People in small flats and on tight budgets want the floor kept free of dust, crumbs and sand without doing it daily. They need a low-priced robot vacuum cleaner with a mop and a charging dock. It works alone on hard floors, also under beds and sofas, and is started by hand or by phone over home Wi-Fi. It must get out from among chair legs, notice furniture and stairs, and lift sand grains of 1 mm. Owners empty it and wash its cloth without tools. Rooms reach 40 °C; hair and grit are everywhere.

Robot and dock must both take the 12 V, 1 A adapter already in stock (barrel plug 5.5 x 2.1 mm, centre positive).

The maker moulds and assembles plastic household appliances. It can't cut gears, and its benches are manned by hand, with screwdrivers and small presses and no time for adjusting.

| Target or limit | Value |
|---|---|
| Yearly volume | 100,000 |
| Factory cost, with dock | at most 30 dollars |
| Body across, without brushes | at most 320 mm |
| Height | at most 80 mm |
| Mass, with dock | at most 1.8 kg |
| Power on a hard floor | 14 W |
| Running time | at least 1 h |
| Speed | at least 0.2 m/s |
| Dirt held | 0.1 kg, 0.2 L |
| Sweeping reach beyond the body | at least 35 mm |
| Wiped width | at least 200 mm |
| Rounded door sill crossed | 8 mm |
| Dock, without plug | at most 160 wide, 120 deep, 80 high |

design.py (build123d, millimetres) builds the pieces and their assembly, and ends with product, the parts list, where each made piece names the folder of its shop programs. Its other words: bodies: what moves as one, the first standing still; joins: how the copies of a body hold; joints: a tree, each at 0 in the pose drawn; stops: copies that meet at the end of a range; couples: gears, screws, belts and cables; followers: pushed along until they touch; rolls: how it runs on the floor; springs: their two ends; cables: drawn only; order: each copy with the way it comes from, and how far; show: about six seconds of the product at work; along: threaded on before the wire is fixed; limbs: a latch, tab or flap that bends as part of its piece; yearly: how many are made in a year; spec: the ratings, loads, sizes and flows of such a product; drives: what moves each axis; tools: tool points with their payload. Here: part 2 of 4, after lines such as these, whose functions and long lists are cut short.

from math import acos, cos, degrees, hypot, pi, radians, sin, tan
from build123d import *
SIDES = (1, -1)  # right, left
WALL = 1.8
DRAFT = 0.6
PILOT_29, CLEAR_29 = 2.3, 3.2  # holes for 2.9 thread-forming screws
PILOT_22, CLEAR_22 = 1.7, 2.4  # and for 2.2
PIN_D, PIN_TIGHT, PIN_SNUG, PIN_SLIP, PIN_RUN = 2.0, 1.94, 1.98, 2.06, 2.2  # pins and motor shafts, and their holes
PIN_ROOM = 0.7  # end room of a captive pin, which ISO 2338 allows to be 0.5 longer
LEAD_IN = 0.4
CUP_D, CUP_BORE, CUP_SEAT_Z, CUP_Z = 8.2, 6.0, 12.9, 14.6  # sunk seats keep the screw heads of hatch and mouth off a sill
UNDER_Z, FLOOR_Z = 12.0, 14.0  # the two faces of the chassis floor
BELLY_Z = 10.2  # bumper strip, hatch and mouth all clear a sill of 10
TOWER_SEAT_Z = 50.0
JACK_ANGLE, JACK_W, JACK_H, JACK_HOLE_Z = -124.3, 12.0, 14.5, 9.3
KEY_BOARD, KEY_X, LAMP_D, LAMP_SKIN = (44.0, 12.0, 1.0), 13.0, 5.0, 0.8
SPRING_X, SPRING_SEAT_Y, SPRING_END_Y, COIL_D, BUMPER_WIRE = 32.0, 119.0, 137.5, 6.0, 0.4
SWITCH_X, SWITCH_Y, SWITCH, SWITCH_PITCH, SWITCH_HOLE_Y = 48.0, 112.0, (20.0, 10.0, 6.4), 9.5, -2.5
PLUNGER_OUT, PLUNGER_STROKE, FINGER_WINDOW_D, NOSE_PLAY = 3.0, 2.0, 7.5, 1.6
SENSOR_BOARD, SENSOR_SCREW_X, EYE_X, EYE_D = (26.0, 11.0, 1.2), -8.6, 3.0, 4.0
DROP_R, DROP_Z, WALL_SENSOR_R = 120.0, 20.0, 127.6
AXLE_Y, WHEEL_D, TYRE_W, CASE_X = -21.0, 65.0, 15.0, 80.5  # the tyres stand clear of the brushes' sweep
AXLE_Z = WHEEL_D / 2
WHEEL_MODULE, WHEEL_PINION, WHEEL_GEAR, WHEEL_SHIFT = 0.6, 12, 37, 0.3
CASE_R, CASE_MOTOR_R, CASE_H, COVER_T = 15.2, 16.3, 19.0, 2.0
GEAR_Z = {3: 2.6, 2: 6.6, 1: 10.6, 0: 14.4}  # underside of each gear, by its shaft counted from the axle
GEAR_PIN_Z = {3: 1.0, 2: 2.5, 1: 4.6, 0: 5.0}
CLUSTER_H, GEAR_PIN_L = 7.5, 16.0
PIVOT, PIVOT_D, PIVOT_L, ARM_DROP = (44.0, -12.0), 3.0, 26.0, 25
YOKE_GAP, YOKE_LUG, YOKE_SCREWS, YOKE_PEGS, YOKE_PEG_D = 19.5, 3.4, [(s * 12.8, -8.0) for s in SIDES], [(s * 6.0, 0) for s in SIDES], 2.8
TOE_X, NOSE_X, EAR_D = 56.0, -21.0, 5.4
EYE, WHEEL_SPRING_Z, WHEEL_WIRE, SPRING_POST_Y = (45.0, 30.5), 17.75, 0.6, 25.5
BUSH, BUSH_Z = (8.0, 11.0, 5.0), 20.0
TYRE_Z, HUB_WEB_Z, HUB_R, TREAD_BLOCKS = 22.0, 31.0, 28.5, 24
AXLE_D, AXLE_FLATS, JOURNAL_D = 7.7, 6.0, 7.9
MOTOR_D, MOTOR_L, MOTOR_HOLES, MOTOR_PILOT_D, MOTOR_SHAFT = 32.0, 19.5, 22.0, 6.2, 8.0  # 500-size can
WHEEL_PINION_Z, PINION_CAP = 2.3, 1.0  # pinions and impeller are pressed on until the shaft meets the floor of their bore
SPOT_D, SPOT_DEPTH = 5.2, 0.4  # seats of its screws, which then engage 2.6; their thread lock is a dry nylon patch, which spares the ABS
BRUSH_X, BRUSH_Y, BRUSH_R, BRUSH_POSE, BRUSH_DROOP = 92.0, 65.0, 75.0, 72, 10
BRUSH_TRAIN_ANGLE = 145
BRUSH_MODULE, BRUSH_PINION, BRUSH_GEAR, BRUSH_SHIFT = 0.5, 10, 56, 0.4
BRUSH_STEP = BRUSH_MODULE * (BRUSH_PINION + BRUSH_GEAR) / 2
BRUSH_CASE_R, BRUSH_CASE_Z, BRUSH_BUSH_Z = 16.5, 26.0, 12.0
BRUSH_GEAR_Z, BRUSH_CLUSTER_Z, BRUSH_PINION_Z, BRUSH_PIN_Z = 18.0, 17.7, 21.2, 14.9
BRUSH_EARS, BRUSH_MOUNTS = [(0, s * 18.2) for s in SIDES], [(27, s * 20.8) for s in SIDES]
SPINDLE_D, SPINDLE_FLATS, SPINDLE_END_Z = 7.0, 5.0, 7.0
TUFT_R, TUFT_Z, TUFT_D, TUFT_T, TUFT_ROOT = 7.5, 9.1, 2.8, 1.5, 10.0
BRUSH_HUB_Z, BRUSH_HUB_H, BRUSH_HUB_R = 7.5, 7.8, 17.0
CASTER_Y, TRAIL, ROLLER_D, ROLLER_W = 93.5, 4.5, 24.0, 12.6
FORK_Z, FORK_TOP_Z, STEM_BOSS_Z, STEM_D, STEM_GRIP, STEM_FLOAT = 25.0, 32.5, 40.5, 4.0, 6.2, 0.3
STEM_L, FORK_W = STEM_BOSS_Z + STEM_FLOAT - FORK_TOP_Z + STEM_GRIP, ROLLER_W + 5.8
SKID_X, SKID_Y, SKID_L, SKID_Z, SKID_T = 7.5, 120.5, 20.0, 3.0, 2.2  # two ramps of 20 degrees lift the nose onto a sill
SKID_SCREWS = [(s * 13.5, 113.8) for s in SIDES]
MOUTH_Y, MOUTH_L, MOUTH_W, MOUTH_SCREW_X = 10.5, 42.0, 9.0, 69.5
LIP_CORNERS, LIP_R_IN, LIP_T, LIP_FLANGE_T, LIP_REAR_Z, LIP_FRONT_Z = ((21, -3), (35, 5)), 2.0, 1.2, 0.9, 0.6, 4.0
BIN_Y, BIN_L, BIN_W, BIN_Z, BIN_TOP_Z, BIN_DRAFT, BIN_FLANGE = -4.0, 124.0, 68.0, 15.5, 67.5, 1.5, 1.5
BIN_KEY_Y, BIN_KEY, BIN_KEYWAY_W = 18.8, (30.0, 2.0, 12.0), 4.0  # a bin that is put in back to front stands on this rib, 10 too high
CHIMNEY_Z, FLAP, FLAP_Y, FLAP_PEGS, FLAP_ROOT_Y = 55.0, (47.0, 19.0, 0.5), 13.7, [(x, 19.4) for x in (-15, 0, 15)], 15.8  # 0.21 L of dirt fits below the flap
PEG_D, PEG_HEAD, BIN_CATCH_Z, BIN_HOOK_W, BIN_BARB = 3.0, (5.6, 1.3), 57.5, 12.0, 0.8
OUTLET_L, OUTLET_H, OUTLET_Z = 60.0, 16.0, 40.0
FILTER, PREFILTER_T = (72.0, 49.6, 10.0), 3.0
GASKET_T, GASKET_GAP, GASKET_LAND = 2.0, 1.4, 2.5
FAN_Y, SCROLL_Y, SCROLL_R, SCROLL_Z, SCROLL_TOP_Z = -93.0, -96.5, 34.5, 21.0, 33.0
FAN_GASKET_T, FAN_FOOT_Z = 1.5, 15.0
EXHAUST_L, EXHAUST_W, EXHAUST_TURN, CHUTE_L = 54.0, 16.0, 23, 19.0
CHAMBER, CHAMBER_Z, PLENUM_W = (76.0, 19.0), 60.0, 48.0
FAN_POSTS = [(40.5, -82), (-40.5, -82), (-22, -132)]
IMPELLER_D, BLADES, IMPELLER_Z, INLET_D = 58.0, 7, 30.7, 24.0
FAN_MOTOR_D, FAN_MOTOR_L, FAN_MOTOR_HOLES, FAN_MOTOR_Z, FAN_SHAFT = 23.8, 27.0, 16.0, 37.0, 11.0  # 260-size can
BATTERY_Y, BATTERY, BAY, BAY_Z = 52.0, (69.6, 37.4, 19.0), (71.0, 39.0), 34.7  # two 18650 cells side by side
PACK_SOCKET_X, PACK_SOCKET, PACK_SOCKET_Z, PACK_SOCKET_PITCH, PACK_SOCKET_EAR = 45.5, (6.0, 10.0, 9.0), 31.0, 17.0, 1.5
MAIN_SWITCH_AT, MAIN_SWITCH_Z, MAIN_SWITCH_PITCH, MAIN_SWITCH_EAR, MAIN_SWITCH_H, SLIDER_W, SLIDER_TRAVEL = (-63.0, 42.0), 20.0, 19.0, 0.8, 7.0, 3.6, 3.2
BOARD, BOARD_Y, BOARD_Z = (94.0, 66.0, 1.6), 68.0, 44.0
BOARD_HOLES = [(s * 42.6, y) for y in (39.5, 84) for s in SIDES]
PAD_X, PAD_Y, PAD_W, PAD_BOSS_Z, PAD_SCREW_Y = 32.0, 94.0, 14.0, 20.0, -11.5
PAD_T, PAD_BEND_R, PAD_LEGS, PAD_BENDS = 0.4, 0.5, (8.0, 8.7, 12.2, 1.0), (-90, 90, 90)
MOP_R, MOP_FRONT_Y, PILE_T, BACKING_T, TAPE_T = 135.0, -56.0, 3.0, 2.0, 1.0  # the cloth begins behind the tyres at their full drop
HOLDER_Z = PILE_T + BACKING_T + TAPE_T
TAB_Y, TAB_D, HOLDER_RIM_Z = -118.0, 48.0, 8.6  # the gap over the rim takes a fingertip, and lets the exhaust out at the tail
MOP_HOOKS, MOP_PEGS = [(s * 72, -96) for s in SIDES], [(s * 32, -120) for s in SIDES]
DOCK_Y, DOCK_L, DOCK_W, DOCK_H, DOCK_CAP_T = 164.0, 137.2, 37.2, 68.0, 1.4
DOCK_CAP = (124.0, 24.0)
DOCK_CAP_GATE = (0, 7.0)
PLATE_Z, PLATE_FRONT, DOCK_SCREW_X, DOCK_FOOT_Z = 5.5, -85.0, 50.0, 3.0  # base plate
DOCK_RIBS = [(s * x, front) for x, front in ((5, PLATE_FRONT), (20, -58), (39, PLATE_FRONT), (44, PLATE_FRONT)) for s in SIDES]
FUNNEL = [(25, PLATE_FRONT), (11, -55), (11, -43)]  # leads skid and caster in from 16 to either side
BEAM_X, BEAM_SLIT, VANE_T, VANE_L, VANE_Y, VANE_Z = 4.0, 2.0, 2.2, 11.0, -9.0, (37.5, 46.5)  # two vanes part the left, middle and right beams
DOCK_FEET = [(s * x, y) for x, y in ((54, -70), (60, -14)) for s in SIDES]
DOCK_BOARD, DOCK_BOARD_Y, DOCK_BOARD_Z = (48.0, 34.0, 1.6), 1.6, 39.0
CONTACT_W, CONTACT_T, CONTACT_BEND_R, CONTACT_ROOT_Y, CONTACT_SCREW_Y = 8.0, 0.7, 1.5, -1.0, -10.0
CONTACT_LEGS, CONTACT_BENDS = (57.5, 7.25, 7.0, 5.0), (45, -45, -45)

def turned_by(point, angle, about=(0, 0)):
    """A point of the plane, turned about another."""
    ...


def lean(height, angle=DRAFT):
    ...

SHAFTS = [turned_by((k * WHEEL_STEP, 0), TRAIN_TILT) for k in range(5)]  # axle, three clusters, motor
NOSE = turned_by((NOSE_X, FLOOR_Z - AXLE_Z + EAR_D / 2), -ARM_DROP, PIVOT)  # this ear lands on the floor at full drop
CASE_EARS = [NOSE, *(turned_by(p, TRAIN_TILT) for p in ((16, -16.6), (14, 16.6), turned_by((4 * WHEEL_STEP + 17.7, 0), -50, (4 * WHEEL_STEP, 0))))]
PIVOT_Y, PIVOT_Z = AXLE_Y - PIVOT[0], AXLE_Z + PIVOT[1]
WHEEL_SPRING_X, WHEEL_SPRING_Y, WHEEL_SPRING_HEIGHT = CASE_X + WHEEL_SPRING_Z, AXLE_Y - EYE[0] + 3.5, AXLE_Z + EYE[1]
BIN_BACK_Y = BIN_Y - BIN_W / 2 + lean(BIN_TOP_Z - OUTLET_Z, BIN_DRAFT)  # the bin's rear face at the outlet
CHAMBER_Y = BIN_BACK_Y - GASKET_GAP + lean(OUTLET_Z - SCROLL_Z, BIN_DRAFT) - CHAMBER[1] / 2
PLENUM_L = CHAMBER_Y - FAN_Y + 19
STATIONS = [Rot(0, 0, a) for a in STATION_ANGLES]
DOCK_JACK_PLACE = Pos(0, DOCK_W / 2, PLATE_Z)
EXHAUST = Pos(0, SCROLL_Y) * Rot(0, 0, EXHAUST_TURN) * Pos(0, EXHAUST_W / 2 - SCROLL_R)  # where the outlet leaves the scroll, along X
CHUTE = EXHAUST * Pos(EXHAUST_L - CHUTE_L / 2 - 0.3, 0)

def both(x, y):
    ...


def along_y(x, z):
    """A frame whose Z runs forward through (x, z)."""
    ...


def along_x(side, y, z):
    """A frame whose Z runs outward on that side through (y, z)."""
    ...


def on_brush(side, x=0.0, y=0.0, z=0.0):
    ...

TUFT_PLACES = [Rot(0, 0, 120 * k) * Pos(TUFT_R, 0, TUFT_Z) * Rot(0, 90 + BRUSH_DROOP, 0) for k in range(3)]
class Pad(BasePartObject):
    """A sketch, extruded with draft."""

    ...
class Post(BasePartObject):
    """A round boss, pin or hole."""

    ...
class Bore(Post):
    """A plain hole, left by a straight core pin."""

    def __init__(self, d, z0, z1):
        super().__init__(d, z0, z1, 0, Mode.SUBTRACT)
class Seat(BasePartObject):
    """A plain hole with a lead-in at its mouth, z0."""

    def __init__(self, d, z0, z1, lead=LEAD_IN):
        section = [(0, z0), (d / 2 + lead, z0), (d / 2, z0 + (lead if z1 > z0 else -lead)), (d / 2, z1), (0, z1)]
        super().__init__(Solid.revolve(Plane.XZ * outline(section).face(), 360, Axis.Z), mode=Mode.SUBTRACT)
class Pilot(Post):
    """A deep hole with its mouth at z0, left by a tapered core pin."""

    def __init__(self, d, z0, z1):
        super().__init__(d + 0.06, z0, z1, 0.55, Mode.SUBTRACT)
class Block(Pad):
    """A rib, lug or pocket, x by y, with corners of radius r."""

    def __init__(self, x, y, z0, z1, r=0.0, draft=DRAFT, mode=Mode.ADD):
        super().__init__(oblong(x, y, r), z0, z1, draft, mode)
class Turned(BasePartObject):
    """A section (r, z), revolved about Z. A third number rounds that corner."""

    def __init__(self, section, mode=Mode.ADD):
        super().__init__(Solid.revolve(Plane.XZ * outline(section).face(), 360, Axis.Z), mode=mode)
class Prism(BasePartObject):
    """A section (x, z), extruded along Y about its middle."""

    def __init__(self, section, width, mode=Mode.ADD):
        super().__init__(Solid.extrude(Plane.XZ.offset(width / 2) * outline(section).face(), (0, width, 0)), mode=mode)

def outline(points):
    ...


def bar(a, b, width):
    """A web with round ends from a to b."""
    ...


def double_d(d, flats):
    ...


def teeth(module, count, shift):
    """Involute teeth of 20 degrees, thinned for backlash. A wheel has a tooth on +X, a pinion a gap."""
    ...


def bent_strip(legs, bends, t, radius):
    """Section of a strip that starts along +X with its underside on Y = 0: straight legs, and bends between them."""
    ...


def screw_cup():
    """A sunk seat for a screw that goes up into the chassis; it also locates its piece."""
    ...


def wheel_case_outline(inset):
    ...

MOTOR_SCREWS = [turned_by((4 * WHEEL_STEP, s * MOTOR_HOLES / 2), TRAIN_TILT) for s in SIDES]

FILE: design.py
def make_left_wheel_case():
    """The gear case is also the suspension arm."""
    with BuildPart() as case:
        Pad(wheel_case_outline(0), CASE_H, 0)
        with Locations(*CASE_EARS):
            Post(EAR_D, CASE_H, CASE_H - 10)
        Pad(bar(NOSE, (-11, 7), 2.4), CASE_H, CASE_H - 10)
        # Pivot tube, and the toe that stands on the chassis floor under load
        with Locations(PIVOT):
            Post(7.2, CASE_H, 0)
        Pad(bar(PIVOT, (PIVOT[0] + 1, 1), 2.8), CASE_H, 0)
        Pad(bar(PIVOT, (TOE_X, FLOOR_Z - AXLE_Z + 1.6), 3.2), CASE_H, CASE_H - 12)
        with Locations((EYE[0], EYE[1] - 2.5)):
            Block(7, 12, CASE_H, 2 * WHEEL_SPRING_Z - CASE_H, 1, 0)
        Pad(wheel_case_outline(1.7), CASE_H, WALL, mode=Mode.SUBTRACT)
        for k in range(4):
            with Locations(SHAFTS[k]):
                Post(5.2, WALL, GEAR_Z[k] - 0.2)
                Seat(PIN_SNUG, GEAR_Z[k] - 0.2, GEAR_PIN_Z[k], 0.3)  # each pin lies captive between two blind holes
        with Locations(SHAFTS[4]):
            Seat(MOTOR_PILOT_D + 0.1, 0, WALL, 0.3)
        with Locations(*MOTOR_SCREWS):
            Bore(2.8, 0, WALL)
            Bore(SPOT_D, WALL, WALL - SPOT_DEPTH)
        with Locations(*CASE_EARS):
            Pilot(PILOT_22, CASE_H, CASE_H - 8.6)
        with Locations(PIVOT):
            Seat(PIVOT_D + 0.1, 0, CASE_H / 2)  # drilled straight after moulding
            Seat(PIVOT_D + 0.1, CASE_H, CASE_H / 2)
        with Locations(EYE):
            Bore(3, CASE_H, CASE_H - 3)
    return case.part


def make_right_wheel_case():
    with BuildPart() as case:
        add(make_left_wheel_case().mirror(Plane.XZ))
    return case.part


def make_left_wheel_cover():
    top = CASE_H + COVER_T
    with BuildPart() as cover:
        with BuildSketch(Plane.XY.offset(CASE_H)):
            add(wheel_case_outline(0))
            add(bar(NOSE, (-11, 7), 2.4))
            with Locations(*CASE_EARS):
                Circle(EAR_D / 2 - 0.1)
        extrude(amount=COVER_T)
        Pad(wheel_case_outline(1.85), CASE_H, CASE_H - 1.2, 5)
        Pad(wheel_case_outline(3.05), CASE_H, CASE_H - 1.2, 0, Mode.SUBTRACT)
        with Locations(SHAFTS[1]):
            Post(5.2, top, top + 1.5)  # closes the hole of the highest pin
        for k in (1, 2, 3):
            with Locations(SHAFTS[k]):
                Post(5.2, CASE_H, GEAR_Z[k] + CLUSTER_H + 0.2)
                Seat(PIN_SLIP, GEAR_Z[k] + CLUSTER_H + 0.2, GEAR_PIN_Z[k] + GEAR_PIN_L + PIN_ROOM, 0.5)
        Post(BUSH[1] + 4, top, BUSH_Z + BUSH[2])
        Bore(BUSH[1] - 0.06, BUSH_Z, BUSH_Z + BUSH[2])  # the wheel hub shuts the bush in
        Post(BUSH[1] + 0.4, BUSH_Z + BUSH[2], BUSH_Z + 2.9, 6, Mode.SUBTRACT)
        Seat(BUSH[0] + 0.6, CASE_H, BUSH_Z)
        with Locations(*CASE_EARS):
            Bore(CLEAR_22, CASE_H, top)
    return cover.part


def make_right_wheel_cover():
    with BuildPart() as cover:
        add(make_left_wheel_cover().mirror(Plane.XZ))
    return cover.part


def make_pivot_yoke():
    """Carries the arm's pin. Two screws from below free the whole module; origin on the floor under the pivot."""
    half, top = YOKE_GAP / 2, PIVOT_Z + 3.8
    with BuildPart() as yoke:
        Block(YOKE_GAP + 2, 8, FLOOR_Z, FLOOR_Z + 2)
        with Locations(*both(half + YOKE_LUG / 2, -1.2)):
            Block(YOKE_LUG, 10.4, FLOOR_Z, top)
        Prism([(-half, top - 1.2), (half, top - 1.2), (half + 0.9, top), (-half - 0.9, top)], 16, Mode.SUBTRACT)
        with Locations(*both(half - 3, 0)):
            Block(1.4, 4, FLOOR_Z + 2, PIVOT_Z - 3.8)  # the arm's tube lies on these while the pin goes in
        with Locations(*YOKE_SCREWS):
            Post(6, FLOOR_Z, FLOOR_Z + 8.4)
            Pilot(PILOT_29, FLOOR_Z, FLOOR_Z + 8.4)
        with Locations(*YOKE_PEGS):
            Turned([(0, FLOOR_Z), (YOKE_PEG_D / 2, FLOOR_Z), (YOKE_PEG_D / 2, UNDER_Z + 0.7), (YOKE_PEG_D / 2 - 0.5, UNDER_Z + 0.2), (0, UNDER_Z + 0.2)])
        with Locations(along_x(1, 0, PIVOT_Z)):
            Seat(PIVOT_D - 0.06, half + YOKE_LUG, -half - YOKE_LUG)
    return yoke.part


def make_wheel_pinion():
    depth = MOTOR_SHAFT - WHEEL_PINION_Z
    with BuildPart() as pinion:
        Pad(teeth(WHEEL_MODULE, WHEEL_PINION, WHEEL_SHIFT), 0, 4.3, 0)
        Post(4.6, 4.3, depth + PINION_CAP)
        Seat(PIN_TIGHT, 0, depth, 0.3)
    return pinion.part


def make_wheel_cluster_gear():
    with BuildPart() as gear:
        Pad(teeth(WHEEL_MODULE, WHEEL_GEAR, -WHEEL_SHIFT), 0, 3, 0)
        Pad(teeth(WHEEL_MODULE, WHEEL_PINION, WHEEL_SHIFT), 3, CLUSTER_H, 0)
        Turned([(3.2, 0), (8.5, 0), (8.3, 1.2), (3.4, 1.2)], Mode.SUBTRACT)
        Seat(PIN_RUN, 0, CLUSTER_H)
    return gear.part


def make_wheel_output_gear():
    end, depth = HUB_WEB_Z - GEAR_Z[0], GEAR_PIN_Z[0] + GEAR_PIN_L + PIN_ROOM - GEAR_Z[0]
    with BuildPart() as gear:
        Pad(teeth(WHEEL_MODULE, WHEEL_GEAR, -WHEEL_SHIFT), 0, 4, 0)
        Turned([(3.6, 0), (8.5, 0), (8.3, 1.8), (3.8, 1.8)], Mode.SUBTRACT)
        Post(AXLE_D + 2.4, 4, 4.4, 0)
        Turned([(0, 4), (JOURNAL_D / 2, 4), (JOURNAL_D / 2, end - 5.9), (0, end - 5.9)])
        Pad(double_d(AXLE_D, AXLE_FLATS), end - 5.9, end)
        chamfer(gear.faces().sort_by(Axis.Z)[-1].edges(), 0.5)
        Seat(PIN_SLIP + 0.04, 0, depth)  # runs on a pin at this end, and takes the wheel screw at the other
        Pilot(PILOT_29, end, depth + 1.1)
    return gear.part


def make_wheel_hub():
    """Origin on the inner face of its web."""
    low, high = TYRE_Z - HUB_WEB_Z, TYRE_Z + TYRE_W - HUB_WEB_Z
    with BuildPart() as hub:
        Turned([(0, 0), (HUB_R - 1.9, 0), (HUB_R - 1.7, low), (HUB_R - 0.12, low), (HUB_R, 0), (HUB_R + 0.8, 0), (HUB_R + 0.8, 2), (HUB_R, 2), (HUB_R - 0.06, high), (HUB_R - 1.8, high), (HUB_R - 1.9, 2), (0, 2)])
        Post(12, 0, -5.7)
        Pad(double_d(AXLE_D + 0.1, AXLE_FLATS + 0.1), -5.7, 0, mode=Mode.SUBTRACT)
        Pad(double_d(AXLE_D + 1.1, AXLE_FLATS + 1.1), -5.7, -5.1, 45, Mode.SUBTRACT)
        Turned([(8, 0), (9.5, 0), (9.35, low), (8.15, low)])  # collar that keeps hair off the axle
        Turned([(4, 2), (5.4, 2), (5.3, high - 1), (4.1, high - 1)])
        with PolarLocations((HUB_R + 3.4) / 2, 6):
            Block(HUB_R - 6, 1.3, 2, high - 1.2, draft=0)
        Bore(CLEAR_29, 0, 2)
    return hub.part


def make_tyre():
    low, high = TYRE_Z - HUB_WEB_Z, TYRE_Z + TYRE_W - HUB_WEB_Z
    middle = (low + high) / 2
    with BuildPart() as tyre:
        Turned([(HUB_R - 0.12, low), (HUB_R, 0), (HUB_R + 0.8, 0), (HUB_R + 0.8, 2), (HUB_R, 2), (HUB_R - 0.06, high), (AXLE_Z - 0.8, high), (AXLE_Z, high - 0.8), (AXLE_Z, low + 0.8), (AXLE_Z - 0.8, low)])
        for edge, start in ((low, 0), (high, 180 / TREAD_BLOCKS)):
            with PolarLocations(AXLE_Z, TREAD_BLOCKS, start + 90 / TREAD_BLOCKS):
                Block(3.2, 3, edge, middle, draft=0, mode=Mode.SUBTRACT)
    return tyre.part


def coil(wire, length):
    with BuildPart() as spring:
        Post(COIL_D, 0, length, 0)
        Bore(COIL_D - 2 * wire, 0, length)
    return spring.part


def make_wheel_spring():
    return coil(WHEEL_WIRE, SPRING_POST_Y - WHEEL_SPRING_Y)


def make_bumper_spring():
    return coil(BUMPER_WIRE, SPRING_END_Y - SPRING_SEAT_Y)


# Side brushes


def brush_case_outline(inset):
    return bar((0, 0), (2 * BRUSH_STEP, 0), 2 * (BRUSH_CASE_R - inset))


def make_brush_case():
    with BuildPart() as case:
        Pad(brush_case_outline(0), BRUSH_CASE_Z, FLOOR_Z)
        with Locations(*BRUSH_EARS):
            Post(EAR_D, BRUSH_CASE_Z, BRUSH_CASE_Z - 10)
            Pilot(PILOT_22, BRUSH_CASE_Z, BRUSH_CASE_Z - 8.8)
        Pad(brush_case_outline(1.6), BRUSH_CASE_Z, FLOOR_Z + WALL, mode=Mode.SUBTRACT)
        Post(11, FLOOR_Z, BRUSH_BUSH_Z, 0)
        Post(11, FLOOR_Z, BRUSH_GEAR_Z - 0.2, 0)
        Pilot(SPINDLE_D + 0.28, BRUSH_BUSH_Z, BRUSH_GEAR_Z)
        Post(SPINDLE_D + 1, BRUSH_GEAR_Z - 0.2, BRUSH_GEAR_Z - 0.7, 45, Mode.SUBTRACT)
        with Locations((BRUSH_STEP, 0)):
            Post(4, FLOOR_Z + 1, BRUSH_CLUSTER_Z - 0.2, 0)
            Seat(PIN_TIGHT, BRUSH_CLUSTER_Z - 0.2, BRUSH_PIN_Z, 0.3)
    return case.part


def make_brush_cover():
    top = BRUSH_CASE_Z + WALL
    with BuildPart() as cover:
        with BuildSketch(Plane.XY.offset(BRUSH_CASE_Z)):
            add(brush_case_outline(0))
            add(bar(*BRUSH_EARS, EAR_D))
            add(bar(*BRUSH_MOUNTS, 7.4))
        extrude(amount=WALL)
        Pad(brush_case_outline(1.75), BRUSH_CASE_Z, BRUSH_CASE_Z - 1, 5)
        Pad(brush_case_outline(2.85), BRUSH_CASE_Z, BRUSH_CASE_Z - 1, 0, Mode.SUBTRACT)
        Post(7, BRUSH_CASE_Z, BRUSH_CASE_Z - 1.3, 0)
        Seat(3.7, BRUSH_CASE_Z - 1.3, top)
        with Locations((BRUSH_STEP, 0)):
            Post(5, BRUSH_CASE_Z, BRUSH_CLUSTER_Z + 6.7, 0)
            Seat(PIN_SLIP, BRUSH_CLUSTER_Z + 6.7, top, 0.5)  # open, for a pin of any length; the motor's rim shuts it in
        with Locations((2 * BRUSH_STEP, 0)):
            Seat(MOTOR_PILOT_D + 0.1, top, BRUSH_CASE_Z, 0.3)
            with Locations((0, MOTOR_HOLES / 2), (0, -MOTOR_HOLES / 2)):
                Bore(2.8, BRUSH_CASE_Z, top)
                Bore(SPOT_D, BRUSH_CASE_Z, BRUSH_CASE_Z + SPOT_DEPTH)
        for places, d in ((BRUSH_EARS, CLEAR_22), (BRUSH_MOUNTS, CLEAR_29)):
            with Locations(*places):
                Bore(d, BRUSH_CASE_Z, top)
    return cover.part


def make_brush_pinion():
    floor = BRUSH_CASE_Z + WALL - MOTOR_SHAFT - BRUSH_PINION_Z
    with BuildPart() as pinion:
        Pad(teeth(BRUSH_MODULE, BRUSH_PINION, BRUSH_SHIFT), 0, 4, 0)
        Post(3.9, 0, floor - PINION_CAP)
        Seat(PIN_TIGHT, 4, floor, 0.3)
    return pinion.part


def make_brush_cluster_gear():
    with BuildPart() as gear:
        Pad(teeth(BRUSH_MODULE, BRUSH_PINION, BRUSH_SHIFT), 0, 4, 0)
        Pad(teeth(BRUSH_MODULE, BRUSH_GEAR, -BRUSH_SHIFT), 4, 6.5, 0)
        Turned([(3, 6.5), (11.6, 6.5), (11.4, 5.5), (3.2, 5.5)], Mode.SUBTRACT)
        Seat(PIN_RUN, 0, 6.5, 0.3)
    return gear.part

def make_brush_output_gear():
    top = BRUSH_GEAR_Z + 3
    with BuildPart() as gear:
        Pad(teeth(BRUSH_MODULE, BRUSH_GEAR, -BRUSH_SHIFT), BRUSH_GEAR_Z, top, 0)
        with BuildSketch(Plane.XY.offset(top)):
            Circle(11.5)
            Circle(4, mode=Mode.SUBTRACT)
            with PolarLocations(7, 3):
                Rectangle(12, 1.4, mode=Mode.SUBTRACT)
        extrude(amount=-1.3, mode=Mode.SUBTRACT)
        Post(3.45, top, BRUSH_CASE_Z + 1.4, 0)
        Post(SPINDLE_D, BRUSH_GEAR_Z, BRUSH_BUSH_Z - 1, 0)
        Pad(double_d(SPINDLE_D, SPINDLE_FLATS), BRUSH_BUSH_Z - 1, SPINDLE_END_Z)
        ends = gear.faces().sort_by(Axis.Z)
        chamfer([*ends[0].edges(), *ends[-1].edges()], LEAD_IN)
        Pilot(PILOT_22, SPINDLE_END_Z, top - 1.5)
    return gear.part


def make_felt_washer():
    with BuildPart() as washer:
        Post(SPINDLE_D + 6.4, 0, 1, 0)
        Bore(SPINDLE_D + 0.2, 0, 1)
    return washer.part


def brush_hub_blank():
    """The three-armed hub as it is moulded."""
    low, high, felt = BRUSH_HUB_Z - BRUSH_HUB_H / 2, BRUSH_HUB_Z + BRUSH_HUB_H / 2, BRUSH_BUSH_Z - 1.1
    with BuildPart() as hub:
        with BuildSketch() as plan:
            Circle(11)
            with PolarLocations(BRUSH_HUB_R / 2, 3):
                RectangleRounded(BRUSH_HUB_R, 5.4, 0.8)
        for face in (low, high):
            Pad(plan.sketch, BRUSH_HUB_Z, face)
        Turned([(5, low), (BRUSH_HUB_R + 1, low + 1.9), (BRUSH_HUB_R + 1, low)], Mode.SUBTRACT)  # the domed underside rides up a sill
        Turned([(11.5, high), (BRUSH_HUB_R + 1, high - 1.4), (BRUSH_HUB_R + 1, high)], Mode.SUBTRACT)
        with BuildPart(mode=Mode.SUBTRACT):
            Turned([(5.2, low), (9.4, low), (9.2, high - 2.2), (5.4, high - 2.2)])
            with PolarLocations(7, 3):
                Block(8, 5.2, high, low, mode=Mode.SUBTRACT)
        Bore(SPINDLE_D + 7, high, felt)
        Pad(double_d(SPINDLE_D + 0.1, SPINDLE_FLATS + 0.1), felt, SPINDLE_END_Z, mode=Mode.SUBTRACT)
        Pad(double_d(SPINDLE_D + 0.9, SPINDLE_FLATS + 0.9), felt, felt - 0.5, 45, Mode.SUBTRACT)
        Bore(5, low, SPINDLE_END_Z - 1.4)
        Bore(CLEAR_22, low, SPINDLE_END_Z)
    return hub.part


def make_brush_hub():
    with BuildPart() as hub:
        add(brush_hub_blank())
        with Locations(*TUFT_PLACES):
            Turned([(0, -0.3 * TUFT_D), (TUFT_D / 2, 0), (TUFT_D / 2, 12), (0, 12)], Mode.SUBTRACT)  # drilled for the tufts
    return hub.part


# Caster


def make_caster_fork():
    with BuildPart() as fork:
        Post(28, FORK_Z, FORK_Z + 2)
        with Locations(*both(FORK_W / 2 - 1.25, -TRAIL + 1)):
            Block(2.5, 12, FORK_Z, ROLLER_D / 2 - 3, 1)
        Post(8, FORK_Z + 2, FORK_TOP_Z)
        Seat(STEM_D - 0.06, FORK_TOP_Z, FORK_TOP_Z - STEM_GRIP)  # the stem is pressed to the floor of this bore, which leaves its end float
        with Locations(along_x(1, -TRAIL, ROLLER_D / 2)):
            Seat(PIN_TIGHT, FORK_W / 2, -FORK_W / 2)
    return fork.part


def make_caster_roller():
    r, half = ROLLER_D / 2, ROLLER_W / 2
    with BuildPart() as roller:
        with BuildSketch(Plane.XZ):
            with BuildLine():
                ThreePointArc((r - 1.6, half), (r, 0), (r - 1.6, -half))
                Polyline((r - 1.6, -half), (r - 3.2, -half), (r - 3.4, -1), (2.8, -1), (2.6, -half), (0, -half), (0, half), (2.6, half), (2.8, 1), (r - 3.4, 1), (r - 3.2, half), (r - 1.6, half))
            make_face()
        revolve(axis=Axis.Z)
        for way in SIDES:
            Seat(PIN_RUN, way * half, 0, 0.3)
    return roller.part


def make_nose_skid():
    """Two runners, one on each side of the nose's drop sensor."""
    half = SKID_L / 2
    with BuildPart() as skid:
        with Locations(*both(SKID_X, SKID_Y)):
            Block(SKID_T, SKID_L, UNDER_Z, SKID_Z)
        with Locations(Pos(0, SKID_Y) * Rot(0, 0, 90)):
            Prism([(-half, SKID_Z + 1), (1 - half, SKID_Z + 0.05), (half, BELLY_Z + 0.2), (half, 0), (-half, 0)], 3 * SKID_X, Mode.SUBTRACT)
        Pad(bar(*SKID_SCREWS, 5), UNDER_Z, BELLY_Z, 0)
        with Locations(*SKID_SCREWS):
            Bore(CLEAR_22, BELLY_Z, UNDER_Z)
    return skid.part


STEM_SECTION = [(0, -STEM_L), (STEM_D / 2 - 0.4, -STEM_L), (STEM_D / 2, 0.7 - STEM_L), (STEM_D / 2, 0), (3.5, 0), (3.5, 1), (3.1, 1.4), (0, 1.4)]


def make_caster_stem():
    with BuildPart() as stem:
        Turned(STEM_SECTION)
    return stem.part


# Air path: mouth, flap, bin, filters and fan


def lip_outline(grow):
    """A funnel in plan, which leads the dirt to the throat as the robot drives."""
    (rear_x, rear_y), (front_x, front_y) = LIP_CORNERS
    with BuildSketch() as sketch:
        Polygon((-rear_x, rear_y), (rear_x, rear_y), (front_x, front_y), (-front_x, front_y), align=None)
        offset(amount=LIP_R_IN + grow)
    return sketch.sketch


def make_suction_mouth():
    """Clamps the lip's flange to the chassis."""
    with BuildPart() as mouth:
        with BuildSketch(Plane.XY.offset(BELLY_Z)):
            add(lip_outline(LIP_T + 7))
            SlotCenterToCenter(2 * MOUTH_SCREW_X, CUP_D + 3.4)
        extrude(amount=UNDER_Z - BELLY_Z)
        chamfer(mouth.faces().sort_by(Axis.Z)[0].edges(), 1)
        Pad(lip_outline(LIP_T + 0.2), BELLY_Z, UNDER_Z, 0, Mode.SUBTRACT)
        Pad(lip_outline(LIP_T + 2.7), UNDER_Z, UNDER_Z - LIP_FLANGE_T, 0, Mode.SUBTRACT)
        with Locations(*both(MOUTH_SCREW_X, 0)):
            add(screw_cup())
            Bore(CUP_BORE, BELLY_Z, CUP_SEAT_Z)
            Bore(CLEAR_29, CUP_SEAT_Z, CUP_Z)
    return mouth.part


def make_mouth_lip():
    """A soft skirt: it wipes the floor behind and at the sides, is open low at the front, and folds over a sill."""
    flange = UNDER_Z - LIP_FLANGE_T
    with BuildPart() as lip:
        Pad(lip_outline(LIP_T + 2.5), flange, UNDER_Z, 0)
        Pad(lip_outline(LIP_T), flange, LIP_REAR_Z)
        Pad(lip_outline(0), flange, LIP_REAR_Z, -DRAFT, Mode.SUBTRACT)
        with Locations((0, LIP_CORNERS[1][1] + 5)):
            Block(4 * LIP_CORNERS[1][0], 10, LIP_REAR_Z, LIP_FRONT_Z, 0, 3, Mode.SUBTRACT)
        Block(MOUTH_L, MOUTH_W, flange, UNDER_Z, 3, 0, Mode.SUBTRACT)
    return lip.part


def gasket(length, width):
    with BuildPart() as foam:
        Block(length + 2 * GASKET_LAND, width + 2 * GASKET_LAND, 0, GASKET_T, 3 + GASKET_LAND, 0)
        Block(length, width, 0, GASKET_T, 3, 0, Mode.SUBTRACT)
    return foam.part


def make_inlet_gasket():
    return gasket(MOUTH_L, MOUTH_W)


def make_outlet_gasket():
    return gasket(OUTLET_L, OUTLET_H)


def chimney_hollow():
    """The way up from the mouth, and the blind keyway in front of it."""
    with BuildPart() as hollow:
        with Locations((0, MOUTH_Y)):
            Block(MOUTH_L + 0.4, MOUTH_W + 0.4, BIN_Z, CHIMNEY_Z, 3, 0.55)
        with Locations((0, BIN_KEY_Y + 0.2)):
            Block(MOUTH_L, BIN_KEYWAY_W, BIN_Z, CHIMNEY_Z - WALL, 1.5, 0.55)
    return hollow.part


def dust_bin_blank():
    """The bin as it is moulded, before the pegs are staked over the flap."""
    slot = FILTER[2] + PREFILTER_T + 0.3
    with BuildPart() as box:
        with Locations((0, BIN_Y)):
            Block(BIN_L, BIN_W, BIN_TOP_Z, BIN_Z, 5.4, BIN_DRAFT)
            Block(BIN_L + 2 * BIN_FLANGE, BIN_W + 2 * BIN_FLANGE, BIN_TOP_Z, BIN_TOP_Z - 2, 6.9, 0)
            Block(BIN_L - 2 * WALL, BIN_W - 2 * WALL, BIN_TOP_Z, BIN_Z + WALL, 3.6, BIN_DRAFT, Mode.SUBTRACT)
        # Chimney from the mouth, with a seat and pegs for the flap
        with Locations((0, FLAP_Y - 0.3)):
            Block(MOUTH_L + 2 * WALL + 0.4, FLAP[1], BIN_Z + WALL, CHIMNEY_Z, 3.4)
        add(chimney_hollow(), mode=Mode.SUBTRACT)
        with Locations(*FLAP_PEGS):
            Post(PEG_D, CHIMNEY_Z, CHIMNEY_Z + FLAP[2] + PEG_HEAD[1] * (PEG_HEAD[0] / PEG_D) ** 2, 0)
        # Lugs for the cover's hooks
        with Locations(*both(BIN_L / 2, BIN_Y)), GridLocations(0, 3.4, 1, 4):
            Block(2 * BIN_FLANGE, 1.3, BIN_TOP_Z - 2, BIN_CATCH_Z)
        # Guides for the filters, and the barred outlet behind them
        back = BIN_BACK_Y + WALL
        with Locations(*both(FILTER[0] / 2 + 1.45, back + slot / 2 + 0.7)):
            Block(2.5, slot + 3.6, BIN_Z + WALL, 56)
        with Locations(*both(FILTER[0] / 2 - 0.65, back + slot + 1.85)):
            Block(6.7, 2.5, BIN_Z + WALL, 56)
        with Locations(along_y(0, OUTLET_Z)), GridLocations(OUTLET_L / 3 + 0.6, 0, 3, 1):
            Block(OUTLET_L / 3 - 1.4, OUTLET_H, BIN_BACK_Y - 2, back + 2, 2, 0, Mode.SUBTRACT)
    return box.part


def make_dust_bin():
    seat = CHIMNEY_Z + FLAP[2]
    with BuildPart() as box:
        add(dust_bin_blank())
        with Locations(*FLAP_PEGS):
            Bore(PEG_HEAD[0], seat, seat + 5)
            Post(PEG_HEAD[0], seat, seat + PEG_HEAD[1], 0)
    return box.part


def make_bin_cover():
    top, catch, hook = BIN_TOP_Z + WALL, BIN_CATCH_Z, BIN_L / 2 + BIN_FLANGE
    with BuildPart() as cover:
        Block(BIN_L + 2 * BIN_FLANGE, BIN_W + 2 * BIN_FLANGE, BIN_TOP_Z, top, 6.9, 0)
        Block(2 * hook + 5.2, BIN_HOOK_W + 12, BIN_TOP_Z, top, 1, 0)
        # Sealing lip, broken where the filter stands against the rear wall
        with BuildPart():
            Block(BIN_L - 2 * WALL - 0.3, BIN_W - 2 * WALL - 0.3, BIN_TOP_Z, BIN_TOP_Z - 2.8, 3.6, 4)
            Block(BIN_L - 2 * WALL - 3, BIN_W - 2 * WALL - 3, BIN_TOP_Z, BIN_TOP_Z - 2.8, 2.4, 0, Mode.SUBTRACT)
            with Locations((0, -BIN_W / 2)):
                Block(FILTER[0] + 0.6, 10, BIN_TOP_Z, BIN_TOP_Z - 3, draft=0, mode=Mode.SUBTRACT)
        # Two finger wells, one on each side of the flap, leave a grip between them
        with Locations(*both(39, 0)):
            Block(26.6, 25.6, BIN_TOP_Z, top - 13.6, 6.8, 2)
            Block(23.2, 22.2, top, top - 12, 5, 2, Mode.SUBTRACT)
        # Hooks under the bin's lugs, opened by a fingertip under their slope; a window over each barb lets the mould form it
        with PolarLocations(0, 2):
            barb = hook - BIN_BARB - 0.1
            Prism([(hook + 2.4, BIN_TOP_Z), (hook + 0.25, BIN_TOP_Z), (hook + 0.15, catch), (barb, catch), (barb, catch - 0.6), (hook + 0.6, catch - 3), (hook + 1.7, catch - 3)], BIN_HOOK_W)
            with Locations((hook - 0.6, 0)):
                Block(1.7, BIN_HOOK_W + 1, BIN_TOP_Z, top, draft=0, mode=Mode.SUBTRACT)
    return cover.part


def make_flap():
    """Thin enough to open at about 50 Pa."""
    with BuildPart() as flap:
        with Locations((0, FLAP_Y)):
            Block(*FLAP[:2], CHIMNEY_Z, CHIMNEY_Z + FLAP[2], 3, 0)
        with Locations(*FLAP_PEGS):
            Bore(PEG_D + 0.1, CHIMNEY_Z, CHIMNEY_Z + FLAP[2])
    return flap.part


def make_prefilter():
    with BuildPart() as sheet:
        Block(*FILTER[:2], 0, PREFILTER_T, 1, 0)
    return sheet.part


def scroll_outline(grow):
    """A round casing set off the impeller's axis, with its outlet to the right."""
    with BuildSketch() as sketch:
        with Locations((0, SCROLL_Y)):
            Circle(SCROLL_R + grow)
        with Locations(EXHAUST):
            Rectangle(EXHAUST_L + grow, EXHAUST_W + 2 * grow, align=(Align.MIN, Align.CENTER))
    return sketch.sketch


def fan_chamber_hollow():
    with BuildPart() as hollow:
        with Locations((0, CHAMBER_Y)):
            Block(CHAMBER[0] - 2 * WALL, CHAMBER[1] - 2 * WALL, SCROLL_Z, CHAMBER_Z - WALL, 1, BIN_DRAFT)
    return hollow.part


def make_fan_housing():
    """A chamber behind the filter, a passage under the scroll, the scroll, and a chute down to the exhaust grille. The chassis floor closes the passage."""
    with BuildPart() as housing:
        Pad(scroll_outline(WALL), SCROLL_Z, SCROLL_TOP_Z)
        with Locations((0, CHAMBER_Y)):
            Block(*CHAMBER, SCROLL_Z, CHAMBER_Z, 2.8, BIN_DRAFT)
            Block(*CHAMBER, SCROLL_Z, FAN_FOOT_Z, 2.8)
        with Locations((0, CHAMBER_Y - PLENUM_L / 2)):
            Block(PLENUM_W, PLENUM_L, SCROLL_Z, SCROLL_Z + WALL, 2.8, 0)
            Block(PLENUM_W, PLENUM_L, SCROLL_Z, FAN_FOOT_Z, 2.8)
            Block(PLENUM_W - 2 * WALL, PLENUM_L - 2 * WALL, SCROLL_Z, FLOOR_Z, 1, -DRAFT, Mode.SUBTRACT)
        with Locations((0, CHAMBER_Y)):
            Block(CHAMBER[0] - 2 * WALL, CHAMBER[1] - 2 * WALL, SCROLL_Z, FLOOR_Z, 1, -DRAFT, Mode.SUBTRACT)
        add(fan_chamber_hollow(), mode=Mode.SUBTRACT)
        Pad(scroll_outline(0), SCROLL_TOP_Z, SCROLL_Z + WALL, mode=Mode.SUBTRACT)
        with Locations(CHUTE):
            Block(CHUTE_L + 2 * WALL + 0.6, EXHAUST_W + 2 * WALL, SCROLL_Z, FLOOR_Z + 0.1)
            Block(CHUTE_L, EXHAUST_W - 0.6, SCROLL_Z, FLOOR_Z, 1, -DRAFT, Mode.SUBTRACT)
            Block(CHUTE_L, EXHAUST_W - 0.6, SCROLL_Z, SCROLL_Z + WALL, 1, 0, Mode.SUBTRACT)
        with Locations((0, FAN_Y)):
            Bore(INLET_D, SCROLL_Z, SCROLL_Z + WALL)
        with Locations(along_y(0, OUTLET_Z)):
            Block(OUTLET_L, OUTLET_H, CHAMBER_Y, BIN_BACK_Y, 3, 0, Mode.SUBTRACT)
    return housing.part


def make_fan_gasket():
    """Seals the housing's foot to the chassis floor."""
    with BuildPart() as foam:
        for inset, mode in ((0, Mode.ADD), (3.5, Mode.SUBTRACT)):
            for size, y in ((CHAMBER, CHAMBER_Y), ((PLENUM_W, PLENUM_L), CHAMBER_Y - PLENUM_L / 2)):
                with Locations((0, y)):
                    Block(size[0] - 2 * inset, size[1] - 2 * inset, 0, FAN_GASKET_T, 2, 0, mode)
    return foam.part


def make_fan_cover():
    """Glass-filled, since the warm motor is screwed to it."""
    top = SCROLL_TOP_Z + WALL
    with BuildPart() as cover:
        with BuildSketch(Plane.XY.offset(SCROLL_TOP_Z)):
            add(scroll_outline(WALL))
            for post in FAN_POSTS:
                add(bar(post, (0, SCROLL_Y), 8))
        extrude(amount=WALL)
        with BuildPart():
            with Locations((0, SCROLL_Y)):
                Turned([(SCROLL_R - 0.15, SCROLL_TOP_Z), (SCROLL_R - 0.35, SCROLL_TOP_Z - 1.2), (SCROLL_R - 1.3, SCROLL_TOP_Z - 1.2), (SCROLL_R - 1.4, SCROLL_TOP_Z)])
        with Locations((0, FAN_Y)):
            Post(FAN_MOTOR_D + 3, top, FAN_MOTOR_Z, 0)
            Bore(FAN_MOTOR_D - 1, SCROLL_TOP_Z, FAN_MOTOR_Z - WALL)
            Seat(MOTOR_PILOT_D + 0.1, FAN_MOTOR_Z, top, 0.3)
        with Locations(*both(FAN_MOTOR_HOLES / 2, FAN_Y)):
            Bore(2.3, top, FAN_MOTOR_Z)
        with Locations(*FAN_POSTS):
            Bore(CLEAR_29, SCROLL_TOP_Z, top)
    return cover.part


def make_impeller():
    """Backward blades under a disc; it turns anticlockwise, seen from above. Glass-filled, its rim rises under 0.2 at full speed."""
    r, floor, tips = IMPELLER_D / 2, FAN_MOTOR_Z - FAN_SHAFT - IMPELLER_Z, SCROLL_Z + WALL + 0.7 - IMPELLER_Z
    with BuildPart() as impeller:
        Post(IMPELLER_D, 0, 1.5, 0)
        with BuildSketch() as blade:
            with BuildLine():
                back = ThreePointArc((11, 0), turned_by((20, 0), -41), turned_by((r - 0.6, 0), -66))
                face = ThreePointArc(turned_by((12, 0), 5.5), turned_by((21.1, 0), -38), turned_by((r - 0.2, 0), -62))
                Line(back @ 0, face @ 0)
                Line(back @ 1, face @ 1)
            make_face()
        with PolarLocations(0, BLADES):
            Pad(blade.sketch, 0, tips, 1)
        Turned([(0, 3), (2.8, 3), (3, 1.5), (4, 0), (2.8, -1.5), (2.5, floor), (1, tips), (0, tips)])
        Seat(PIN_TIGHT, 3, floor)
    return impeller.part


# Mop


def mop_outline(inset=0.0):
    with BuildSketch() as sketch:
        Circle(MOP_R - inset)
        with Locations((0, MOP_FRONT_Y - inset)):
            Rectangle(300, 200, align=(Align.CENTER, Align.MAX), mode=Mode.INTERSECT)
        fillet(sketch.vertices().group_by(Axis.Y)[-1], 9 - inset)
    return sketch.sketch


def make_mop_holder():
    plate = HOLDER_Z + WALL
    with BuildPart() as holder:
        for inset, bottom, mode in ((0, HOLDER_Z, Mode.ADD), (WALL, plate, Mode.SUBTRACT)):
            Pad(mop_outline(3 + inset), HOLDER_RIM_Z, bottom, 1, mode)
            with Locations((0, TAB_Y)):
                Post(TAB_D - 2 * inset, HOLDER_RIM_Z, bottom, 1, mode)  # thumb tab under the tail
        # Ribs that bear on the chassis, locating pegs, and hooks whose 45 degree ramps let go at about 10 N
        with Locations((0, MOP_FRONT_Y - 5.2)):
            Block(214, 1.4, plate, UNDER_Z)
        for x, length in ((25, 60), (90, 28)):
            with Locations(*both(x, MOP_FRONT_Y - 5.2 - length / 2)):
                Block(1.2, length, plate, UNDER_Z)
        with Locations(*MOP_PEGS):
            Turned([(0, plate), (2.1, plate), (2, FLOOR_Z), (1.4, FLOOR_Z + 1.5), (0, FLOOR_Z + 1.5)])
        with Locations(*[Location((x, y, 0), (0, 0, 0 if x > 0 else 180)) for x, y in MOP_HOOKS]):
            Prism([(0.3, plate), (1.35, plate), (1.35, FLOOR_Z - 0.15), (2, FLOOR_Z + 0.5), (2, FLOOR_Z + 0.9), (1.2, FLOOR_Z + 2.6), (0.4, FLOOR_Z + 2.6)], 8)
            with Locations((2.35, 0)):
                Block(2, 10, HOLDER_Z, plate, draft=0, mode=Mode.SUBTRACT)
    return holder.part


def make_mop_backing():
    with BuildPart() as cloth:
        Pad(mop_outline(), 0, BACKING_T, 0)
    return cloth.part


def make_mop_pile():
    """Drawn as the floor presses it; free, its loops stand about 1 mm higher"""
    with BuildPart() as cloth:
        Pad(mop_outline(), 0, PILE_T, 0)
    return cloth.part


# Charging pads and dock


def strip_part(legs, bends, t, radius, width, hole_at):
    """A bent strip along X, with a screw hole in its first leg."""
    with BuildPart() as strip:
        extrude(Plane.XZ * bent_strip(legs, bends, t, radius), amount=width / 2, both=True)
        with Locations((hole_at, 0)):
            Bore(CLEAR_22, 0, t)
    return strip.part


PAD_HOLE = PAD_LEGS[0] + PAD_BEND_R + PAD_W / 2 + PAD_SCREW_Y
CONTACT_HOLE = CONTACT_ROOT_Y - CONTACT_SCREW_Y


def make_charging_pad():
    return strip_part(PAD_LEGS, PAD_BENDS, PAD_T, PAD_BEND_R, PAD_W, PAD_HOLE)


def make_dock_contact():
    return strip_part(CONTACT_LEGS, CONTACT_BENDS, CONTACT_T, CONTACT_BEND_R, CONTACT_W, CONTACT_HOLE)


def dock_plate_outline(inset):
    with BuildSketch() as sketch:
        SlotOverall(DOCK_L, DOCK_W)
        Rectangle(DOCK_L, -PLATE_FRONT, align=(Align.CENTER, Align.MAX))
        Polygon(*FUNNEL, *[(-x, y) for x, y in reversed(FUNNEL)], align=None, mode=Mode.SUBTRACT)
        fillet(sketch.vertices().filter_by(lambda corner: corner.Y < -DOCK_W), 5)
        if inset:
            offset(amount=-inset)
    return sketch.sketch


def pedestal_hollow():
    with BuildPart() as hollow:
        with Locations((0, VANE_Y - 0.3)):
            Block(8.4, VANE_L - 2.2, PLATE_Z - WALL, VANE_Z[0] - WALL, 1)
    return hollow.part


def make_dock_base():
    under, (length, height, thick) = PLATE_Z - WALL, DOCK_BOARD
    with BuildPart() as base:
        Pad(dock_plate_outline(0), 1, PLATE_Z)
        Pad(dock_plate_outline(WALL), 1, under, 0, Mode.SUBTRACT)
        with BuildSketch() as ribs:
            for x, front in DOCK_RIBS:
                with Locations((x, 0)):
                    Rectangle(1.4, -2 * front)
            add(dock_plate_outline(WALL / 2), mode=Mode.INTERSECT)
        Pad(ribs.sketch, under, 1, 0)
        with Locations(*DOCK_FEET):
            Post(12, under, DOCK_FOOT_Z, 0)
        # A lip centres the tower; two hollow posts carry its screws
        with BuildPart():
            Block(DOCK_L - 4.4, DOCK_W - 4.4, PLATE_Z, PLATE_Z + 2.5, DOCK_W, 3)
            Block(DOCK_L - 7.2, DOCK_W - 7.2, PLATE_Z, PLATE_Z + 2.5, DOCK_W, 0, Mode.SUBTRACT)
            with Locations(DOCK_JACK_PLACE):
                Block(16, 12, 0, 3, draft=0, mode=Mode.SUBTRACT)
        with Locations(*both(DOCK_SCREW_X, 0)):
            Post(11, PLATE_Z, TOWER_SEAT_Z + 4)
            Post(7.6, under, TOWER_SEAT_Z, mode=Mode.SUBTRACT)
            Bore(6.6, TOWER_SEAT_Z + 4, TOWER_SEAT_Z + 2)
            Bore(CLEAR_29, TOWER_SEAT_Z, TOWER_SEAT_Z + 2)
        # A hollow pedestal carries the vanes: the middle beam is 10 degrees wide, and the side beams cross the centre line by 4
        with Locations((0, VANE_Y - 0.3)):
            Block(12, VANE_L + 1.4, PLATE_Z, VANE_Z[0], 1)
        add(pedestal_hollow(), mode=Mode.SUBTRACT)
        with Locations(*both((BEAM_SLIT + VANE_T) / 2, VANE_Y)):
            Block(VANE_T, VANE_L, *VANE_Z)
        # Slotted posts for the board, and the jack's cradle
        with Locations(*both(length / 2, DOCK_BOARD_Y - thick / 2)):
            Block(4, 5.6, PLATE_Z, DOCK_BOARD_Z - 6)
        with Locations((0, DOCK_BOARD_Y - thick / 2)):
            Block(length + 0.7, thick + 0.55, DOCK_BOARD_Z - 5, DOCK_BOARD_Z - height / 2, mode=Mode.SUBTRACT)
        with Locations(DOCK_JACK_PLACE), Locations(*both(5.6, -8.1)):
            Block(1.8, 9, 0, 9)
        # Contacts: screw boss, wire hole and window
        with Locations(*both(PAD_X, CONTACT_SCREW_Y)):
            Post(5, PLATE_Z, PLATE_Z + 6.4)
            Pilot(PILOT_22, under, PLATE_Z + 5.2)
        with Locations(*both(PAD_X, CONTACT_ROOT_Y - 2)):
            Bore(4, under, PLATE_Z)
        with Locations(*both(PAD_X, PAD_Y - DOCK_Y + 1.5)):
            Block(CONTACT_W + 1.4, 26, under, PLATE_Z, 1, 0, Mode.SUBTRACT)
    return base.part


def dock_tower_solid(inset, top):
    with BuildPart() as solid:
        Block(DOCK_L - 2 * inset, DOCK_W - 2 * inset, PLATE_Z, top, DOCK_W)
        chamfer(solid.faces().sort_by(Axis.Z)[-1].edges(), 4.2 - inset)
    return solid.part


def make_dock_tower():
    """Black to the eye and clear to infrared."""
    roof = DOCK_H - DOCK_CAP_T - WALL
    with BuildPart() as tower:
        add(dock_tower_solid(0, DOCK_H))
        add(dock_tower_solid(2, roof), mode=Mode.SUBTRACT)
        Block(DOCK_CAP[0] + 0.6, DOCK_CAP[1] + 0.6, DOCK_H, DOCK_H - DOCK_CAP_T, DOCK_W, 0, Mode.SUBTRACT)
        Bore(3.1, roof, DOCK_H)
        with Locations(DOCK_CAP_GATE):
            Bore(4, DOCK_H - DOCK_CAP_T - 0.6, DOCK_H)  # room for the cap's gate mark
        # Bosses, ribs that hold the board down, and the notch for the jack, which takes an angled plug
        with Locations(*both(DOCK_SCREW_X, 0)):
            Post(6.4, roof, TOWER_SEAT_Z + 2)
            Pilot(PILOT_29, TOWER_SEAT_Z + 2, roof)
        with Locations(*both(15, DOCK_BOARD_Y - 1)):
            Block(1.6, 8, roof, DOCK_BOARD_Z + DOCK_BOARD[1] / 2 + 0.1)
        with Locations(DOCK_JACK_PLACE):
            Block(JACK_W + 0.4, 10, 0, JACK_H, mode=Mode.SUBTRACT)
    return tower.part


def make_dock_cap():
    with BuildPart() as cap:
        Block(*DOCK_CAP, 0, DOCK_CAP_T, DOCK_W, 0)
        chamfer(cap.faces().sort_by(Axis.Z)[-1].edges(), 0.3)
        Bore(3.1, 0, DOCK_CAP_T)
    return cap.part


# Boards, bare


def bare_board(size, holes=(), d=0.0, corner=1.0):
    with BuildPart() as board:
        Block(*size[:2], 0, size[2], corner, 0)
        for hole in holes:
            with Locations(hole):
                Bore(d, 0, size[2])
    return board.part


def make_main_board():
    return bare_board(BOARD, [(x, y - BOARD_Y) for x, y in BOARD_HOLES], CLEAR_29, 3)


def make_key_board():
    return bare_board(KEY_BOARD)


def make_sensor_board():
    return bare_board(SENSOR_BOARD, [(SENSOR_SCREW_X, 0)], CLEAR_22)


def make_nose_board():
    return bare_board(SENSOR_BOARD)


def make_dock_board():
    return bare_board(DOCK_BOARD)


# Bought parts


def tapping_screw(d, length):
    head, high = 0.95 * d, 0.83 * d
    with BuildPart() as screw:
        Turned([(0, -length), (0.1 * d, -length), (d / 2, 0.8 * d - length), (d / 2, 0), (head, 0), (head, 0.55 * high), (0.65 * head, high), (0, high)])
    return screw.part


def pan_screw(d, length):
    with BuildPart() as screw:
        Turned([(0, -length), (0.38 * d, -length), (d / 2, 0.12 * d - length), (d / 2, 0), (d, 0), (d, 0.37 * d), (0.6 * d, 0.82 * d), (0, 0.82 * d)])
    return screw.part


def pin(d, length):
    with BuildPart() as part:
        Post(d, 0, length, 0)
        chamfer(part.edges().filter_by(GeomType.CIRCLE), min(0.1 * d, 0.2))
    return part.part


def headed_pin(d, length):
    """Origin under its head, on which it stops."""
    with BuildPart() as part:
        Turned([(0, -length), (d / 2 - 0.3, -length), (d / 2, 0.6 - length), (d / 2, 0), (0.9 * d, 0), (0.9 * d, 0.6 * d, 0.4 * d), (0, 0.6 * d)])
    return part.part


def motor_can(d, length, holes, thread, encoder=False):
    """Front face on z = 0, two tapped holes on Y, two tags or an encoder board at the back."""
    with BuildPart() as can:
        Turned([(0, 1.9), (MOTOR_PILOT_D / 2, 1.9), (MOTOR_PILOT_D / 2, 0), (d / 2, 0, 0.8), (d / 2, -length, 0.5), (0, -length)])
        with Locations((0, holes / 2), (0, -holes / 2)):
            Bore(thread, 0, -3.2)
        if encoder:
            Post(d - 6, -length, -length - 1.2, 0)
            with Locations((-10, 0)):
                Block(4, 10, -length - 1.2, -length - 4.5, draft=0)
        else:
            with Locations(*both(d / 2 - 4, 0)):
                Block(0.5, 2, -length, -length - 2, draft=0)
        Bore(PIN_D + 0.06, 2, -length - 2)
    return can.part


def motor_rotor(length, shaft, encoder=False):
    with BuildPart() as rotor:
        Post(PIN_D, shaft, -length - (4 if encoder else 0), 0)
        chamfer(rotor.faces().sort_by(Axis.Z)[-1].edges(), 0.3)
        if encoder:
            Post(12, -length - 2, -length - 4.2, 0)
    return rotor.part


def make_bush():
    with BuildPart() as bush:
        Post(BUSH[1], 0, BUSH[2], 0)
        Bore(BUSH[0], 0, BUSH[2])
        chamfer(bush.edges().filter_by(GeomType.CIRCLE), 0.3)
    return bush.part

def make_tuft():
    """Nylon bristles along Z, fused at the root and fanning out along Y. They slope 3.5 mm below the floor,
    and are drawn as it bends them, in seven bundles"""
    droop, half, root = radians(BRUSH_DROOP), TUFT_T / 2, TUFT_ROOT
    knee = (TUFT_Z - half * cos(droop)) / sin(droop)
    length = knee + (BRUSH_R - TUFT_R - knee * cos(droop)) * cos(droop)
    lift = lean(length - knee, BRUSH_DROOP)
    tips = [corner for k in range(-3, 4) for corner in ((1.45 * (k - 0.5), knee), *[(2.5 * k + side, length - 0.5 * abs(k)) for side in (-0.85, 0.85)])]
    with BuildPart() as tuft:
        Prism([(half, root), (half, knee), (half - lift, length), (-half - lift, length), (-half, knee), (-half, root)], 20)
        with Locations(Rot(0, 0, 90)):
            Prism([(-0.9, root), *tips, (-tips[0][0], knee), (0.9, root)], 20, Mode.INTERSECT)
        with BuildSketch():
            RegularPolygon(TUFT_D / 2 - 0.02, 8)
        extrude(amount=root)
    return tuft.part


def make_jack():
    """Barrel socket 5.5 x 2.1 with a face plate; origin at the foot of the face, which looks along +Y."""
    with BuildPart() as jack:
        for width, front, back, height in ((JACK_W, 0, -2.3, JACK_H - 0.1), (15, -2.3, -3.5, JACK_H + 1.5), (9, -3.5, -15, JACK_H)):
            with Locations((0, (front + back) / 2)):
                Block(width, front - back, 0, height, draft=0)
        with Locations(*both(2.5, -16.5)):
            Block(0.5, 3, 8, 10.5, draft=0)
        with Locations(along_y(0, JACK_HOLE_Z)):
            Bore(6, 0, -10)
            Bore(2.08, -10, -14)
    return jack.part


def make_jack_pin():
    with BuildPart() as centre:
        Turned([(0, -14), (1.05, -14), (1.05, -0.8, 0.9), (0, -0.8)])
    return centre.part


def make_switch():
    with BuildPart() as switch:
        Block(*SWITCH[:2], 0, SWITCH[2], 0.5, 0)
        with Locations(*both(SWITCH_PITCH / 2, SWITCH_HOLE_Y)):
            Bore(CLEAR_22, 0, SWITCH[2])
        with Locations(*both(8, -SWITCH[1] / 2 - 1.5)):
            Block(0.6, 3, 2, 4.4, draft=0)
        with Locations(along_y(0, SWITCH[2] / 2)):
            Bore(2.5, SWITCH[1] / 2, SWITCH[1] / 2 - 3 - PLUNGER_STROKE)
    return switch.part


def make_main_switch():
    """Origin under its ears; the slider looks down."""
    with BuildPart() as switch:
        Block(MAIN_SWITCH_PITCH + 5, 7.4, 0, MAIN_SWITCH_EAR, 1, 0)
        Block(13, 7, 0, MAIN_SWITCH_H, draft=0)
        with Locations(*both(2.4, 0)):
            Block(0.6, 2, MAIN_SWITCH_H, MAIN_SWITCH_H + 3, draft=0)
        Block(SLIDER_W + SLIDER_TRAVEL, SLIDER_W + 0.1, 0, 4.1, draft=0, mode=Mode.SUBTRACT)
        Block(SLIDER_W + SLIDER_TRAVEL + 2, SLIDER_W + 2.1, 1, 4.1, draft=0, mode=Mode.SUBTRACT)
        with Locations(*both(MAIN_SWITCH_PITCH / 2, 0)):
            Bore(CLEAR_22, 0, MAIN_SWITCH_EAR)
    return switch.part


def make_switch_slider():
    with BuildPart() as slider:
        Block(SLIDER_W, SLIDER_W, 1, -8, draft=0)
        Block(SLIDER_W + 2, SLIDER_W + 2, 1, 4, draft=0)
    return slider.part


def make_battery_socket():
    """Origin under its ears; its keyed mouth looks down."""
    width, length, height = PACK_SOCKET
    with BuildPart() as socket:
        Block(width, length, 0, -height, draft=0)
        Block(width, PACK_SOCKET_PITCH + 5, 0, PACK_SOCKET_EAR, 1, 0)
        Block(width - 1.6, length - 1.6, -height, -2, draft=0, mode=Mode.SUBTRACT)
        with Locations((width / 2 - 0.4, 0)):
            Block(1, 2, -height, -4, draft=0, mode=Mode.SUBTRACT)
        with GridLocations(0, PACK_SOCKET_PITCH, 1, 2):
            Bore(CLEAR_22, 0, PACK_SOCKET_EAR)
    return socket.part


def make_battery():
    with BuildPart() as pack:
        with Locations(along_x(1, 0, BATTERY[2] / 2)):
            Block(*BATTERY[1:], -BATTERY[0] / 2, BATTERY[0] / 2, BATTERY[2], 0)
    return pack.part


def make_filter():
    """Pleated medium in a frame."""
    length, height, depth = FILTER
    folds = [(-length / 2 + 1 + k * (length - 2) / 24, 0.5 + (depth - 2.2) * (k % 2)) for k in range(25)]
    with BuildPart() as pack:
        Block(length, height, 0, depth, draft=0)
        Block(length - 3, height - 3, 0, depth, draft=0, mode=Mode.SUBTRACT)
        Prism(folds + [(x, z + 1.2) for x, z in reversed(folds)], height - 2)
    return pack.part


def make_mop_edging():
    """An overlocked hem round the cloth, and the loops of pile that stand out under it."""
    with BuildPart() as edging:
        Pad(mop_outline(-2.6), PILE_T - 0.2, HOLDER_Z - 0.1, 0)
        chamfer(edging.faces().sort_by(Axis.Z)[-1].edges(), 1)
        loop, loops = outline([turned_by((1.45, 0), 45 * k) for k in range(8)]).face(), []
        for k in range(-48, 49):
            reach, foot = MOP_R + 1.6 + 0.7 * (k * k % 3), 0.1 + 0.45 * (k * 7 % 4)
            loops.append(Rot(0, 0, 1.27 * k) * Pos(0, -reach, 0) * Rot(0, 0, 23 * k) * Pos(0, 0, foot) * Solid.extrude(loop, (0, 0, 3.4 - foot)))
        add(loops)
        Pad(mop_outline(), 0, HOLDER_Z, 0, Mode.SUBTRACT)
    return edging.part


def make_hook_tape():
    with BuildPart() as tape:
        Block(70, 20, 0, TAPE_T, 2, 0)
    return tape.part


def make_foot():
    with BuildPart() as foot:
        Post(10, 0, -DOCK_FOOT_Z, 14)
    return foot.part


def make_plunger():
    with BuildPart() as plunger:
        Turned([(0, -3), (1.2, -3), (1.2, PLUNGER_OUT, 0.6), (0, PLUNGER_OUT)])
    return plunger.part


def rod(d, length):
    with BuildPart() as part:
        Post(d, 0, length, 0)
    return part.part


# Places

FLIP = Rot(180, 0, 0)
DOCK = Pos(0, DOCK_Y, 0)
BRUSH_RATIO = BRUSH_GEAR / BRUSH_PINION
BRUSH_MOTOR_Z = BRUSH_CASE_Z + WALL


def brush_shaft(side, k, z=0.0):
    """Shaft k of a brush drive, counted from the brush, turned as the brush stands."""
    return on_brush(side, k * BRUSH_STEP, 0, z) * Rot(0, 0, side * (BRUSH_POSE - BRUSH_TRAIN_ANGLE) * (-BRUSH_RATIO) ** k)


DROP_SENSORS = [station * Pos(0, DROP_R, DROP_Z + SENSOR_BOARD[2]) * FLIP for station in STATIONS]
